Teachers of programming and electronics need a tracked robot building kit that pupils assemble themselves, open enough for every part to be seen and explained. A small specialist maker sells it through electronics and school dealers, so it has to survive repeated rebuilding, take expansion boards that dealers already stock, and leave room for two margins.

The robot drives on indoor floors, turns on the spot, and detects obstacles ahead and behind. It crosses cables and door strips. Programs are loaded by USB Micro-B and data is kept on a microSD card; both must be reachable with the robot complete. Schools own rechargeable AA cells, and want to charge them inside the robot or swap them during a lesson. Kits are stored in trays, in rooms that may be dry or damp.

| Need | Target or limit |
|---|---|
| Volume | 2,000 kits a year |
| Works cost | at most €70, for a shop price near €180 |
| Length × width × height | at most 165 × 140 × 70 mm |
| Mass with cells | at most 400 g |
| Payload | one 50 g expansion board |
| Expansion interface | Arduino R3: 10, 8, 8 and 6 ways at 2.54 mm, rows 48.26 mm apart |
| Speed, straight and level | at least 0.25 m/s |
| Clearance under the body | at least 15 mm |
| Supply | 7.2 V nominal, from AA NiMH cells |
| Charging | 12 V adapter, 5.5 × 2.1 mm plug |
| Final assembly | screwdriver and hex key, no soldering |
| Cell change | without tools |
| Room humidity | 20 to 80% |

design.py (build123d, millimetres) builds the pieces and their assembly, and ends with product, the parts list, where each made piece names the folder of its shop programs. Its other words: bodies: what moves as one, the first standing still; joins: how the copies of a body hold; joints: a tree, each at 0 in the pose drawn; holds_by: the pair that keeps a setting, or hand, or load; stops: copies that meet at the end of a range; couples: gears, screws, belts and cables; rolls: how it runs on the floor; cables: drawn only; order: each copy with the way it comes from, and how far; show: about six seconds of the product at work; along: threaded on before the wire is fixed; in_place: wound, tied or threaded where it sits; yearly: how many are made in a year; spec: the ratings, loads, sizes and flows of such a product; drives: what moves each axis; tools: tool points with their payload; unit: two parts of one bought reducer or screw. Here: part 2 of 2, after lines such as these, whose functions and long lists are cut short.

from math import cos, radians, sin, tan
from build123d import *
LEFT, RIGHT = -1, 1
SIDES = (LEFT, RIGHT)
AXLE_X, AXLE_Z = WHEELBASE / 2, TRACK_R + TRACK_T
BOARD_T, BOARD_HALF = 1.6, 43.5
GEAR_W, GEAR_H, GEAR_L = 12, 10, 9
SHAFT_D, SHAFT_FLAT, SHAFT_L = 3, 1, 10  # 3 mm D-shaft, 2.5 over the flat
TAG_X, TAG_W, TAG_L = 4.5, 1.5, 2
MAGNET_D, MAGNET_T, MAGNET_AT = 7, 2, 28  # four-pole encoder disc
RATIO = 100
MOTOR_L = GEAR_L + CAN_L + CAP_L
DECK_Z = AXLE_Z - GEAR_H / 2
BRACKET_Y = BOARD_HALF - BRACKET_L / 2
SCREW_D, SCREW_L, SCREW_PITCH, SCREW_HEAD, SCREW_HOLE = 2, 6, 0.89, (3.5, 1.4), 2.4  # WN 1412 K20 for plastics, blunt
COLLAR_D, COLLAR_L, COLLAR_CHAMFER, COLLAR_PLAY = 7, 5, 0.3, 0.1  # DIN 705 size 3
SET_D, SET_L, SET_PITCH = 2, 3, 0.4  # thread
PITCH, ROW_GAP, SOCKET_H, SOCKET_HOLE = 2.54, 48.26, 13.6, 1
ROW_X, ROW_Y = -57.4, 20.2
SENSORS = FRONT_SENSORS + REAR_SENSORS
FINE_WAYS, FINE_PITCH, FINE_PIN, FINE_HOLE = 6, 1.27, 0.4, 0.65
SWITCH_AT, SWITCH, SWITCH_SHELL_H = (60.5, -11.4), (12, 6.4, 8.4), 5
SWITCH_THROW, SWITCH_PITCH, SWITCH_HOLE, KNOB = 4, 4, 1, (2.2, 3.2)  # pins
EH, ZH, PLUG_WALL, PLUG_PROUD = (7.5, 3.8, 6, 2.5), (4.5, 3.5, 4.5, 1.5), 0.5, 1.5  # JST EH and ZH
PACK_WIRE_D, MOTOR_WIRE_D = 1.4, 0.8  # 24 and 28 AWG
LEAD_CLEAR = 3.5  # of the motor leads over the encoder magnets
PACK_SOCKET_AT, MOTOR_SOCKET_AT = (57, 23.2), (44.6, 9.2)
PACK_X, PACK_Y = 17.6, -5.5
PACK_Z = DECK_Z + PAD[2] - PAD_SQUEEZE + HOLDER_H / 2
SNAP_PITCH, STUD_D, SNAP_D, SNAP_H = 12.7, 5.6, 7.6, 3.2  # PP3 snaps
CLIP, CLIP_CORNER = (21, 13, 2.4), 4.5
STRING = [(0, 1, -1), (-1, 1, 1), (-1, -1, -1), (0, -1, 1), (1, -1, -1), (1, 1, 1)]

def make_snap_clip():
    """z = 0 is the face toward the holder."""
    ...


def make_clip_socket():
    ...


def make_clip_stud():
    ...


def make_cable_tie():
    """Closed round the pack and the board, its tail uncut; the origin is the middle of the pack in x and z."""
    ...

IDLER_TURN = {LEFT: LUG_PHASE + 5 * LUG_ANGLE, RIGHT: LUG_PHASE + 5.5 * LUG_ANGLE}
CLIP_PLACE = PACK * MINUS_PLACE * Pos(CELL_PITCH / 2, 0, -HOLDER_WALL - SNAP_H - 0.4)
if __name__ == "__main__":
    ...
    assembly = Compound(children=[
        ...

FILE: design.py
        CLIP_PLACE * make_snap_clip(),  # Snap clip-1
        CLIP_PLACE * Pos(SNAP_PITCH / 2, 0) * make_clip_socket(),  # Clip socket-1
        CLIP_PLACE * Pos(-SNAP_PITCH / 2, 0) * make_clip_stud(),  # Clip stud-1
        Pos(PACK_X, 0, PACK_Z) * make_cable_tie(),  # Cable tie-1
    ])


def copies(name, *numbers):
    return [f"{name}-{n}" for n in numbers]


def bought(name, finish, material, grams, **more):
    return {"bought": name, "finish": finish, "material": material, "grams": grams, **more}


GEARMOTOR = "N20 DC motor 6 V, 0.7 A stalled, with 100:1 spur gearbox and encoder magnet"
HOLDER = "battery holder 6 x AA with PP3 snap terminals"
SNAP = "PP3 battery snap clip with leads"
FINE_HEADER = "pin header 1 x 6, 1.27 mm, right angle"
JUMPER = "pin header 1 x 2, 2.54 mm"
SLIDE_SWITCH = "slide switch SPDT 30 V 3 A with detent"
BLACK, CREAM = "#1c1c1f plastic", "#e3e3c2 plastic"
NAMES = {LEFT: "left", RIGHT: "right"}
NUMBER = {LEFT: 1, RIGHT: 2}
UP, DOWN = [0, 0, 1], [0, 0, -1]


def gearmotor(n):
    return [*(f"{part}-{n}" for part in ("Gearhead", "Output shaft", "Motor can", "Brush cap", "Armature", "Encoder magnet")), *copies("Gear stack", 2 * n - 1, 2 * n), *copies("Motor tag", 2 * n - 1, 2 * n)]


def angle_pins(n):
    return copies("Angle pin", *range(FINE_WAYS * (n - 1) + 1, FINE_WAYS * n + 1))


def wire(d, colour, *points):
    return {"d": d, "finish": f"{colour} plastic", "through": [["frame", list(at), list(way)] for at, way in points]}


def motor_lead(side, pole, colour):
    """From a tag of the motor to its plug, in an arch over the encoder magnet."""
    tag = (AXLE_X + pole * TAG_X, side * (BOARD_HALF - MOTOR_L - 0.6 * TAG_L), AXLE_Z + TAG_W / 2)
    plug = (MOTOR_SOCKET_AT[0] + pole * ZH[3] / 2, side * MOTOR_SOCKET_AT[1], DECK_Z + ZH[2] + PLUG_PROUD)
    crest = ((tag[0] + plug[0]) / 2, (tag[1] + plug[1]) / 2, AXLE_Z + MAGNET_D / 2 + LEAD_CLEAR)
    return wire(MOTOR_WIRE_D, colour, (tag, UP), (crest, (plug[0] - tag[0], plug[1] - tag[1], 0)), (plug, DOWN))


def pack_lead(pole, colour, *points):
    """From the snap clip to the battery plug; the spare length lies in a loop under the cable tie."""
    clip = (CLIP_PLACE * Pos(1 - CLIP[0] / 2, 0, -CLIP[2] / 2)).position - Vector(0, 0, pole * PACK_WIRE_D / 2)
    plug = (PACK_SOCKET_AT[0], PACK_SOCKET_AT[1] - pole * EH[3] / 2, DECK_Z + EH[2] + PLUG_PROUD)
    return wire(PACK_WIRE_D, colour, (clip, (-1, 0, 0)), *points, (plug, DOWN))


SOLDERED = [*copies("Shield socket 8", 1, 2), "Shield socket 10-1", "Shield socket 6-1", *copies("Header pin", 1, 2, 3, 4), "Card socket-1", "USB socket-1",
            "Charge jack-1", "Power switch-1", "Backup cell-1", "Battery socket-1", *copies("Motor socket", 1, 2)]
CONTACTS = [*copies("Holder link", 1, 2, 3, 4, 5), "Plus terminal-1", "Minus terminal-1"]

product = {
    "name": "Tracked robot kit on a circuit-board chassis",
    "yearly": 2000,
    "pieces": {
        "Main board": {"folder": "main_board", "material": "FR4", "finish": "#27508c plastic"},
        "Sensor board": {"folder": "sensor_board", "material": "FR4", "finish": "#6f9a4a plastic"},
        "Track": {"folder": "track", "material": "rubber NR", "finish": "black rubber"},
        "Sprocket": {"folder": "sprocket", "material": "PA6", "finish": CREAM},
        "Idler bracket": {"folder": "bracket", "material": "PA6", "finish": CREAM},
        "Motor bracket": {"folder": "bracket", "material": "PA6", "finish": BLACK},
        "Bearing block": {"folder": "bearing_block", "material": "brass C360", "finish": "brass"},
        "Idler axle": {"folder": "idler_axle", "material": "stainless steel 303", "finish": "stainless steel"},
        "Pad": {"folder": "pad", "material": "foam", "finish": "black foam"},
        "Collar": bought(f"shaft collar DIN 705 A {SHAFT_D} x {COLLAR_D} x {COLLAR_L}, nickel-plated", "nickel", "steel", 1.2,
                         threads=[{"male": False, "d": SET_D, "pitch": SET_PITCH, "from": [COLLAR_D / 2, 0, 0], "to": [SHAFT_D / 2, 0, 0]}]),
        "Bracket screw": bought(f"thread-forming screw for plastics WN 1412 K20 x {SCREW_L}", "zinc steel", "steel", 0.2,
                                threads=[{"male": True, "d": SCREW_D, "pitch": -SCREW_PITCH, "from": [0, 0, 0], "to": [0, 0, -SCREW_L]}]),
        "Set screw": {"bought": f"ISO4026 M{SET_D}x{SET_L}"},
        "Thrust washer": {"bought": "NYLON M3"},
        "Gearhead": bought(GEARMOTOR, "brass", "brass", 2.6),
        "Gear stack": bought(GEARMOTOR, "blackened steel", "steel", 0.4),
        "Output shaft": bought(GEARMOTOR, "steel", "steel", 1),
        "Motor can": bought(GEARMOTOR, "zinc steel", "steel", 3.2),
        "Brush cap": bought(GEARMOTOR, BLACK, "PA6", 0.2),
        "Motor tag": bought(GEARMOTOR, "nickel", "brass", 0.005),
        "Armature": bought(GEARMOTOR, "copper", "steel", 2),
        "Encoder magnet": bought(GEARMOTOR, "#35353a plastic", "ferrite", 0.3),
        "Angle header": bought(FINE_HEADER, BLACK, "PA6", 0.06),
        "Angle pin": bought(FINE_HEADER, "nickel", "brass", 0.01),
        "Shield socket 6": bought("raised socket strip 1 x 6, 2.54 mm, 13.6 high", "#2c2c30 plastic", "PBT-GF30", 0.85),
        "Shield socket 8": bought("raised socket strip 1 x 8, 2.54 mm, 13.6 high", "#2c2c30 plastic", "PBT-GF30", 1.15),
        "Shield socket 10": bought("raised socket strip 1 x 10, 2.54 mm, 13.6 high", "#2c2c30 plastic", "PBT-GF30", 1.4),
        "Pin header": bought(JUMPER, BLACK, "PBT-GF30", 0.05),
        "Header pin": bought(JUMPER, "brass", "brass", 0.04),
        "Card socket": bought("microSD socket, push-pull, with spring contacts", BLACK, "PA6", 0.2),
        "Card shell": bought("microSD socket, push-pull, with spring contacts", "nickel", "steel", 0.1),
        "Memory card": bought("microSD card", "#4a4a4e plastic", "PC", 0.25),
        "USB socket": bought("USB Micro-B socket with four through-hole legs", "nickel", "steel", 0.25),
        "USB tongue": bought("USB Micro-B socket with four through-hole legs", BLACK, "PA6", 0.05),
        "Charge jack": bought("DC barrel socket 5.5 x 2.1, board mounted, 12 V 2 A", "#2c2c30 plastic", "PBT-GF30", 1.1),
        "Jack pin": bought("DC barrel socket 5.5 x 2.1, board mounted, 12 V 2 A", "nickel", "brass", 0.4),
        "Power switch": bought(SLIDE_SWITCH, "nickel", "steel", 1.1),
        "Switch bezel": bought(SLIDE_SWITCH, BLACK, "PA6", 0.2),
        "Switch slider": bought(SLIDE_SWITCH, "white plastic", "acetal (POM)", 0.06),
        "Backup cell": bought("MS621FE backup cell 3 V with solder tabs", "nickel", "steel", 0.25),
        "Battery socket": bought("JST EH 2-pin socket 3 A", BLACK, "PA6", 0.15),
        "Battery plug": bought("JST EH 2-pin plug 3 A", BLACK, "PA6", 0.15),
        "Motor socket": bought("JST ZH 2-pin socket 1 A", BLACK, "PA6", 0.08),
        "Motor plug": bought("JST ZH 2-pin plug 1 A", BLACK, "PA6", 0.08),
        "Cell holder": bought(HOLDER, BLACK, "PP", 11),
        "Holder link": bought(HOLDER, "nickel", "steel", 0.5),
        "Plus terminal": bought(HOLDER, "nickel", "brass", 0.5),
        "Minus terminal": bought(HOLDER, "nickel", "brass", 0.7),
        "Cell": {"bought": "CELL AA", "finish": "aluminium", "grams": 26},  # NiMH, 1.2 V
        "Snap clip": bought(SNAP, BLACK, "PVC", 0.8),
        "Clip socket": bought(SNAP, "nickel", "brass", 0.4),
        "Clip stud": bought(SNAP, "nickel", "brass", 0.3),
        "Cable tie": bought("releasable cable tie 200 x 4.8", "#2c2c30 plastic", "PA6", 1.3, flexible=True),
    },
    # The thrust washers float on their axles, and the gear stacks, here on the frame, turn inside their gearheads
    "bodies": {
        "frame": ["Main board-1"],
        **{f"{NAMES[s]} drive": [f"Sprocket-{n}", f"Output shaft-{n}"] for s, n in NUMBER.items()},
        **{f"{NAMES[s]} armature": [f"Armature-{n}", f"Encoder magnet-{n}"] for s, n in NUMBER.items()},
        **{f"{NAMES[s]} idler": [f"Sprocket-{n + 2}", f"Idler axle-{n}", f"Collar-{n}", f"Set screw-{n}", f"Thrust washer-{n}"] for s, n in NUMBER.items()},
        "slider": ["Switch slider-1"],
    },
    "joins": [
        *[[part, "Main board-1", "solder"] for part in SOLDERED],
        *[[pin, board, "solder"] for n in range(1, len(SENSORS) + 1) for pin in angle_pins(n) for board in ("Main board-1", f"Sensor board-{n}")],
        *[[pin, f"Angle header-{n}", "press"] for n in range(1, len(SENSORS) + 1) for pin in angle_pins(n)],
        *[[pin, f"Pin header-{n}", "press"] for n in (1, 2) for pin in copies("Header pin", 2 * n - 1, 2 * n)],
        *[[contact, "Cell holder-1", "stake"] for contact in CONTACTS],
        *[[f"Set screw-{n}", f"Collar-{n}", "glue"] for n in (1, 2)],  # removable thread locker
        *[[f"Output shaft-{n}", f"Sprocket-{n}", "press"] for n in (1, 2)],
        *[[f"Idler axle-{n}", f"Sprocket-{n + 2}", "press"] for n in (1, 2)],
        # Plugs, snaps and card are held by their own spring contacts and come off by hand
        *[[f"Motor plug-{n}", f"Motor socket-{n}", "press"] for n in (1, 2)],
        ["Battery plug-1", "Battery socket-1", "press"],
        ["Clip socket-1", "Plus terminal-1", "press"],
        ["Clip stud-1", "Minus terminal-1", "press"],
        ["Memory card-1", "Card socket-1", "press"],
        ["Jack pin-1", "Charge jack-1", "press"],
        ["Pad-1", "Main board-1", "glue"],  # self-adhesive
        # The tie is closed by its ratchet, which lets go for a change of cells
        ["Cable tie-1", "Main board-1", "tie"],
        ["Cable tie-1", "Cell holder-1", "tie"],
    ],
    "joints": [
        *[{"name": f"{NAMES[s]} {part}", "type": "hinge", "on": "frame", "moves": f"{NAMES[s]} {part}", "at": [x, s * y, AXLE_Z], "axis": [0, -1, 0]}
          for s in SIDES for part, x, y in (("drive", AXLE_X, BOARD_HALF), ("idler", -AXLE_X, BRACKET_Y), ("armature", AXLE_X, BOARD_HALF - GEAR_L))],
        {"name": "power", "type": "slide", "on": "frame", "moves": "slider", "at": [*SWITCH_AT, DECK_Z + SWITCH_SHELL_H], "axis": [1, 0, 0], "range": [0, SWITCH_THROW],
         "holds_by": ["Switch bezel-1", "Switch slider-1"]},
    ],
    "stops": [{"joint": "power", "at": at, "between": ["Switch slider-1", "Switch bezel-1"]} for at in (0, SWITCH_THROW)],
    "couples": [
        *[{"follows": f"{NAMES[s]} idler", "drive": f"{NAMES[s]} drive", "between": [f"Sprocket-{n + 2}", f"Sprocket-{n}"], "belt": f"Track-{n}"} for s, n in NUMBER.items()],
        *[{"follows": f"{NAMES[s]} armature", "drive": f"{NAMES[s]} drive", "ratio": RATIO, "between": [f"Armature-{n}", f"Output shaft-{n}"], "unit": True} for s, n in NUMBER.items()],
    ],
    # The sprockets roll on the lower runs of the tracks, not on the floor, and the tracks run round with them
    "rolls": {"along": [-1, 0, 0], "wheels": [[f"{NAMES[s]} drive", f"Sprocket-{n}"] for s, n in NUMBER.items()]},
    # At 6 V: the processor limits the duty on the 7.2 V pack
    "drives": [{"joint": f"{NAMES[s]} drive", "by": [f"Gearhead-{n}", f"Output shaft-{n}"], "rated": 0.04, "peak": 0.16, "speed": 780, "brake": False} for s, n in NUMBER.items()],
    "tools": [{"on": "Main board-1", "at": [ROW_X + ROW_GAP / 2, 0, DECK_Z + SOCKET_H], "payload_kg": 0.05}],
    # Rails: VBAT, 7.2 V and 2.2 A at most, from six NiMH cells by the red and black leads, the plug BT2 (3 A), a 2.5 A fuse, a reverse-polarity transistor and the slide switch;
    #   3.3 V and 5 V, 0.5 A each, from two step-down converters on VBAT.
    # Charging, switched off, NiMH only: 12 V in J2, a 0.35 A fuse, and a charger that gives 0.15 A and stops on its timer, at 1.7 V a cell, on a hot pack or over 18 V.
    # Motors: by two leads and J3 (left) or J4 (right), 1 A each, from an H-bridge each of four MOSFETs for 4 A on VBAT, which shorts its motor to brake it.
    #   A comparator on each bridge's shunt ends the pulse at 0.73 A, by the fault input of the processor's PWM unit.
    #   A resettable fuse in each motor's lead holds 0.25 A and cuts a jammed motor off, whatever the program does.
    # Encoders: two Hall switches on the board under each magnet, on 3.3 V, to inputs of the processor with its own pull-ups; they need no cable.
    # Proximity sensors: 3.3 V and an I2C bus each, by the angle headers J11 to J16. Gyroscope, compass and radio are on the board.
    # Programs: USB reaches the processor's boot loader on UART0; the radio's loader is on UART3 and on test pads.
    # Stop: the slide switch cuts VBAT, and with it both bridges; they also brake the motors while the processor is in reset.
    "cables": [
        pack_lead(1, "#d9455f", ((10.4, 27, 48.2), (0, -0.4, 1)), ((12.4, 20.5, 53.2), (0.6, -1, 0)), ((18.6, 11.5, 52.6), (0.6, -1, -0.1)), ((22.7, 3, 50.9), (0.1, -1, 0)),
                  ((22.7, -4, 50.9), (0, -1, 0)), ((22.2, -16.5, 51.6), (0, -1, 0)), ((25.1, -19.8, 52), (1, 0, 0)), ((28, -16.5, 52.2), (0, 1, 0)), ((25.7, -4, 50.9), (0, 1, 0)),
                  ((25.7, 3, 50.9), (0.1, 1, 0)), ((31.6, 13.5, 52.6), (1, 1, 0)), ((43.1, 20.5, 50.2), (1, 0.2, -0.4)), ((52.5, 22.1, 40.5), (0.6, 0, -1))),
        pack_lead(-1, "black", ((11.8, 27.2, 49.2), (0, -0.4, 1)), ((13.8, 21.3, 53.5), (0.6, -1, 0)), ((20, 12.3, 52.5), (0.6, -1, -0.1)), ((24.2, 3, 50.9), (0.1, -1, 0)),
                  ((24.2, -4, 50.9), (0, -1, 0)), ((24, -13, 49.8), (0, -1, 0)), ((26.6, -16.5, 50.5), (1, 0, 0.7)), ((30, -13, 52.2), (0, 1, 0)), ((27.2, -4, 50.9), (0, 1, 0)),
                  ((27.2, 3, 50.9), (0.1, 1, 0)), ((32.6, 12, 52.5), (1, 1, 0)), ((42.6, 21, 47.7), (1, 0.4, -0.6)), ((52, 24.1, 39), (0.7, 0, -1))),
        *[motor_lead(side, pole, colour) for side in SIDES for pole, colour in ((-1, "black"), (1, "#8c8c8c"))],
    ],
    "order": [
        {"put": ["Main board-1"]},
        *[{"put": parts, "from": UP, "travel": 15} for parts in (
            ["Card socket-1", "Card shell-1"], ["USB socket-1", "USB tongue-1"], ["Backup cell-1"],
            [*copies("Shield socket 8", 1, 2), "Shield socket 10-1", "Shield socket 6-1"],
            ["Pin header-1", *copies("Header pin", 1, 2)], ["Pin header-2", *copies("Header pin", 3, 4)],
            ["Battery socket-1", *copies("Motor socket", 1, 2)], ["Charge jack-1", "Jack pin-1"], ["Power switch-1", "Switch bezel-1", "Switch slider-1"])],
        *[step for n, (_, _, look) in enumerate(SENSORS, 1) for step in (
            {"group": f"sensor {n}", "steps": [{"put": [f"Angle header-{n}", *angle_pins(n)]},
                                               {"put": [f"Sensor board-{n}"], "from": [-cos(radians(look)), -sin(radians(look)), 0], "travel": 6}]},
            {"put": [f"@sensor {n}"], "from": UP, "travel": 15})],
        *[step for s, n in NUMBER.items() for step in (
            # Each unit is pushed into its bracket; one hand sets that on its pegs, the other drives the screws
            {"group": f"{NAMES[s]} motor", "steps": [{"put": [f"Motor bracket-{n}"]}, {"put": gearmotor(n), "from": DOWN, "travel": 15}]},
            {"put": [f"@{NAMES[s]} motor"], "from": UP, "travel": 30},
            {"put": copies("Bracket screw", 2 * n + 3, 2 * n + 4), "from": DOWN, "travel": 10},
            {"put": [f"Motor plug-{n}"], "from": UP, "travel": 15},
            {"group": f"{NAMES[s]} idler", "steps": [
                {"put": [f"Idler bracket-{n}"]},
                {"put": [f"Bearing block-{n}"], "from": DOWN, "travel": 15},
                {"put": [f"Idler axle-{n}"], "from": [0, s, 0], "travel": 25},
                {"put": [f"Collar-{n}"], "from": [0, -s, 0], "travel": 10},
                {"put": [f"Set screw-{n}"], "from": [cos(radians(IDLER_TURN[s])), 0, sin(radians(IDLER_TURN[s]))], "travel": 6}]},
            {"put": [f"@{NAMES[s]} idler"], "from": UP, "travel": 30},
            {"put": copies("Bracket screw", 2 * n - 1, 2 * n), "from": DOWN, "travel": 10})],
        # The sprockets go on after the brackets, an idler's with a finger behind its axle
        *[{"put": [part], "from": [0, s, 0], "travel": 15} for s, n in NUMBER.items() for part in (f"Sprocket-{n}", f"Thrust washer-{n}", f"Sprocket-{n + 2}")],
        {"put": ["Pad-1"], "from": UP, "travel": 20},
        {"group": "pack", "steps": [
            {"put": ["Cell holder-1", *CONTACTS]},
            *[{"put": [f"Cell-{n}"], "from": [0, 0, layer], "travel": 20} for n, (_, layer, _) in enumerate(STRING, 1)],
            {"put": ["Snap clip-1", "Clip socket-1", "Clip stud-1"], "from": [0, 1, 0], "travel": 8}]},
        {"put": ["@pack"], "from": UP, "travel": 35},
        {"put": ["Battery plug-1"], "from": UP, "travel": 15},
        {"put": ["Cable tie-1"], "in_place": "threaded"},
        {"put": ["Memory card-1"], "from": [0, -1, 0], "travel": 25},
        {"put": copies("Track", 1, 2), "in_place": "opened"},  # endless, and stretched over the teeth by hand
    ],
    "show": [
        {"move": {"power": SWITCH_THROW}, "seconds": 0.5},
        {"move": {"roll": 288}, "seconds": 2.5},
        {"move": {"roll": 0}, "seconds": 2.5},
        {"move": {"power": 0}, "seconds": 0.5},
    ],
    "spec": {"size": [147, 123, None], "grams": 320, "volts": 7.2},
}
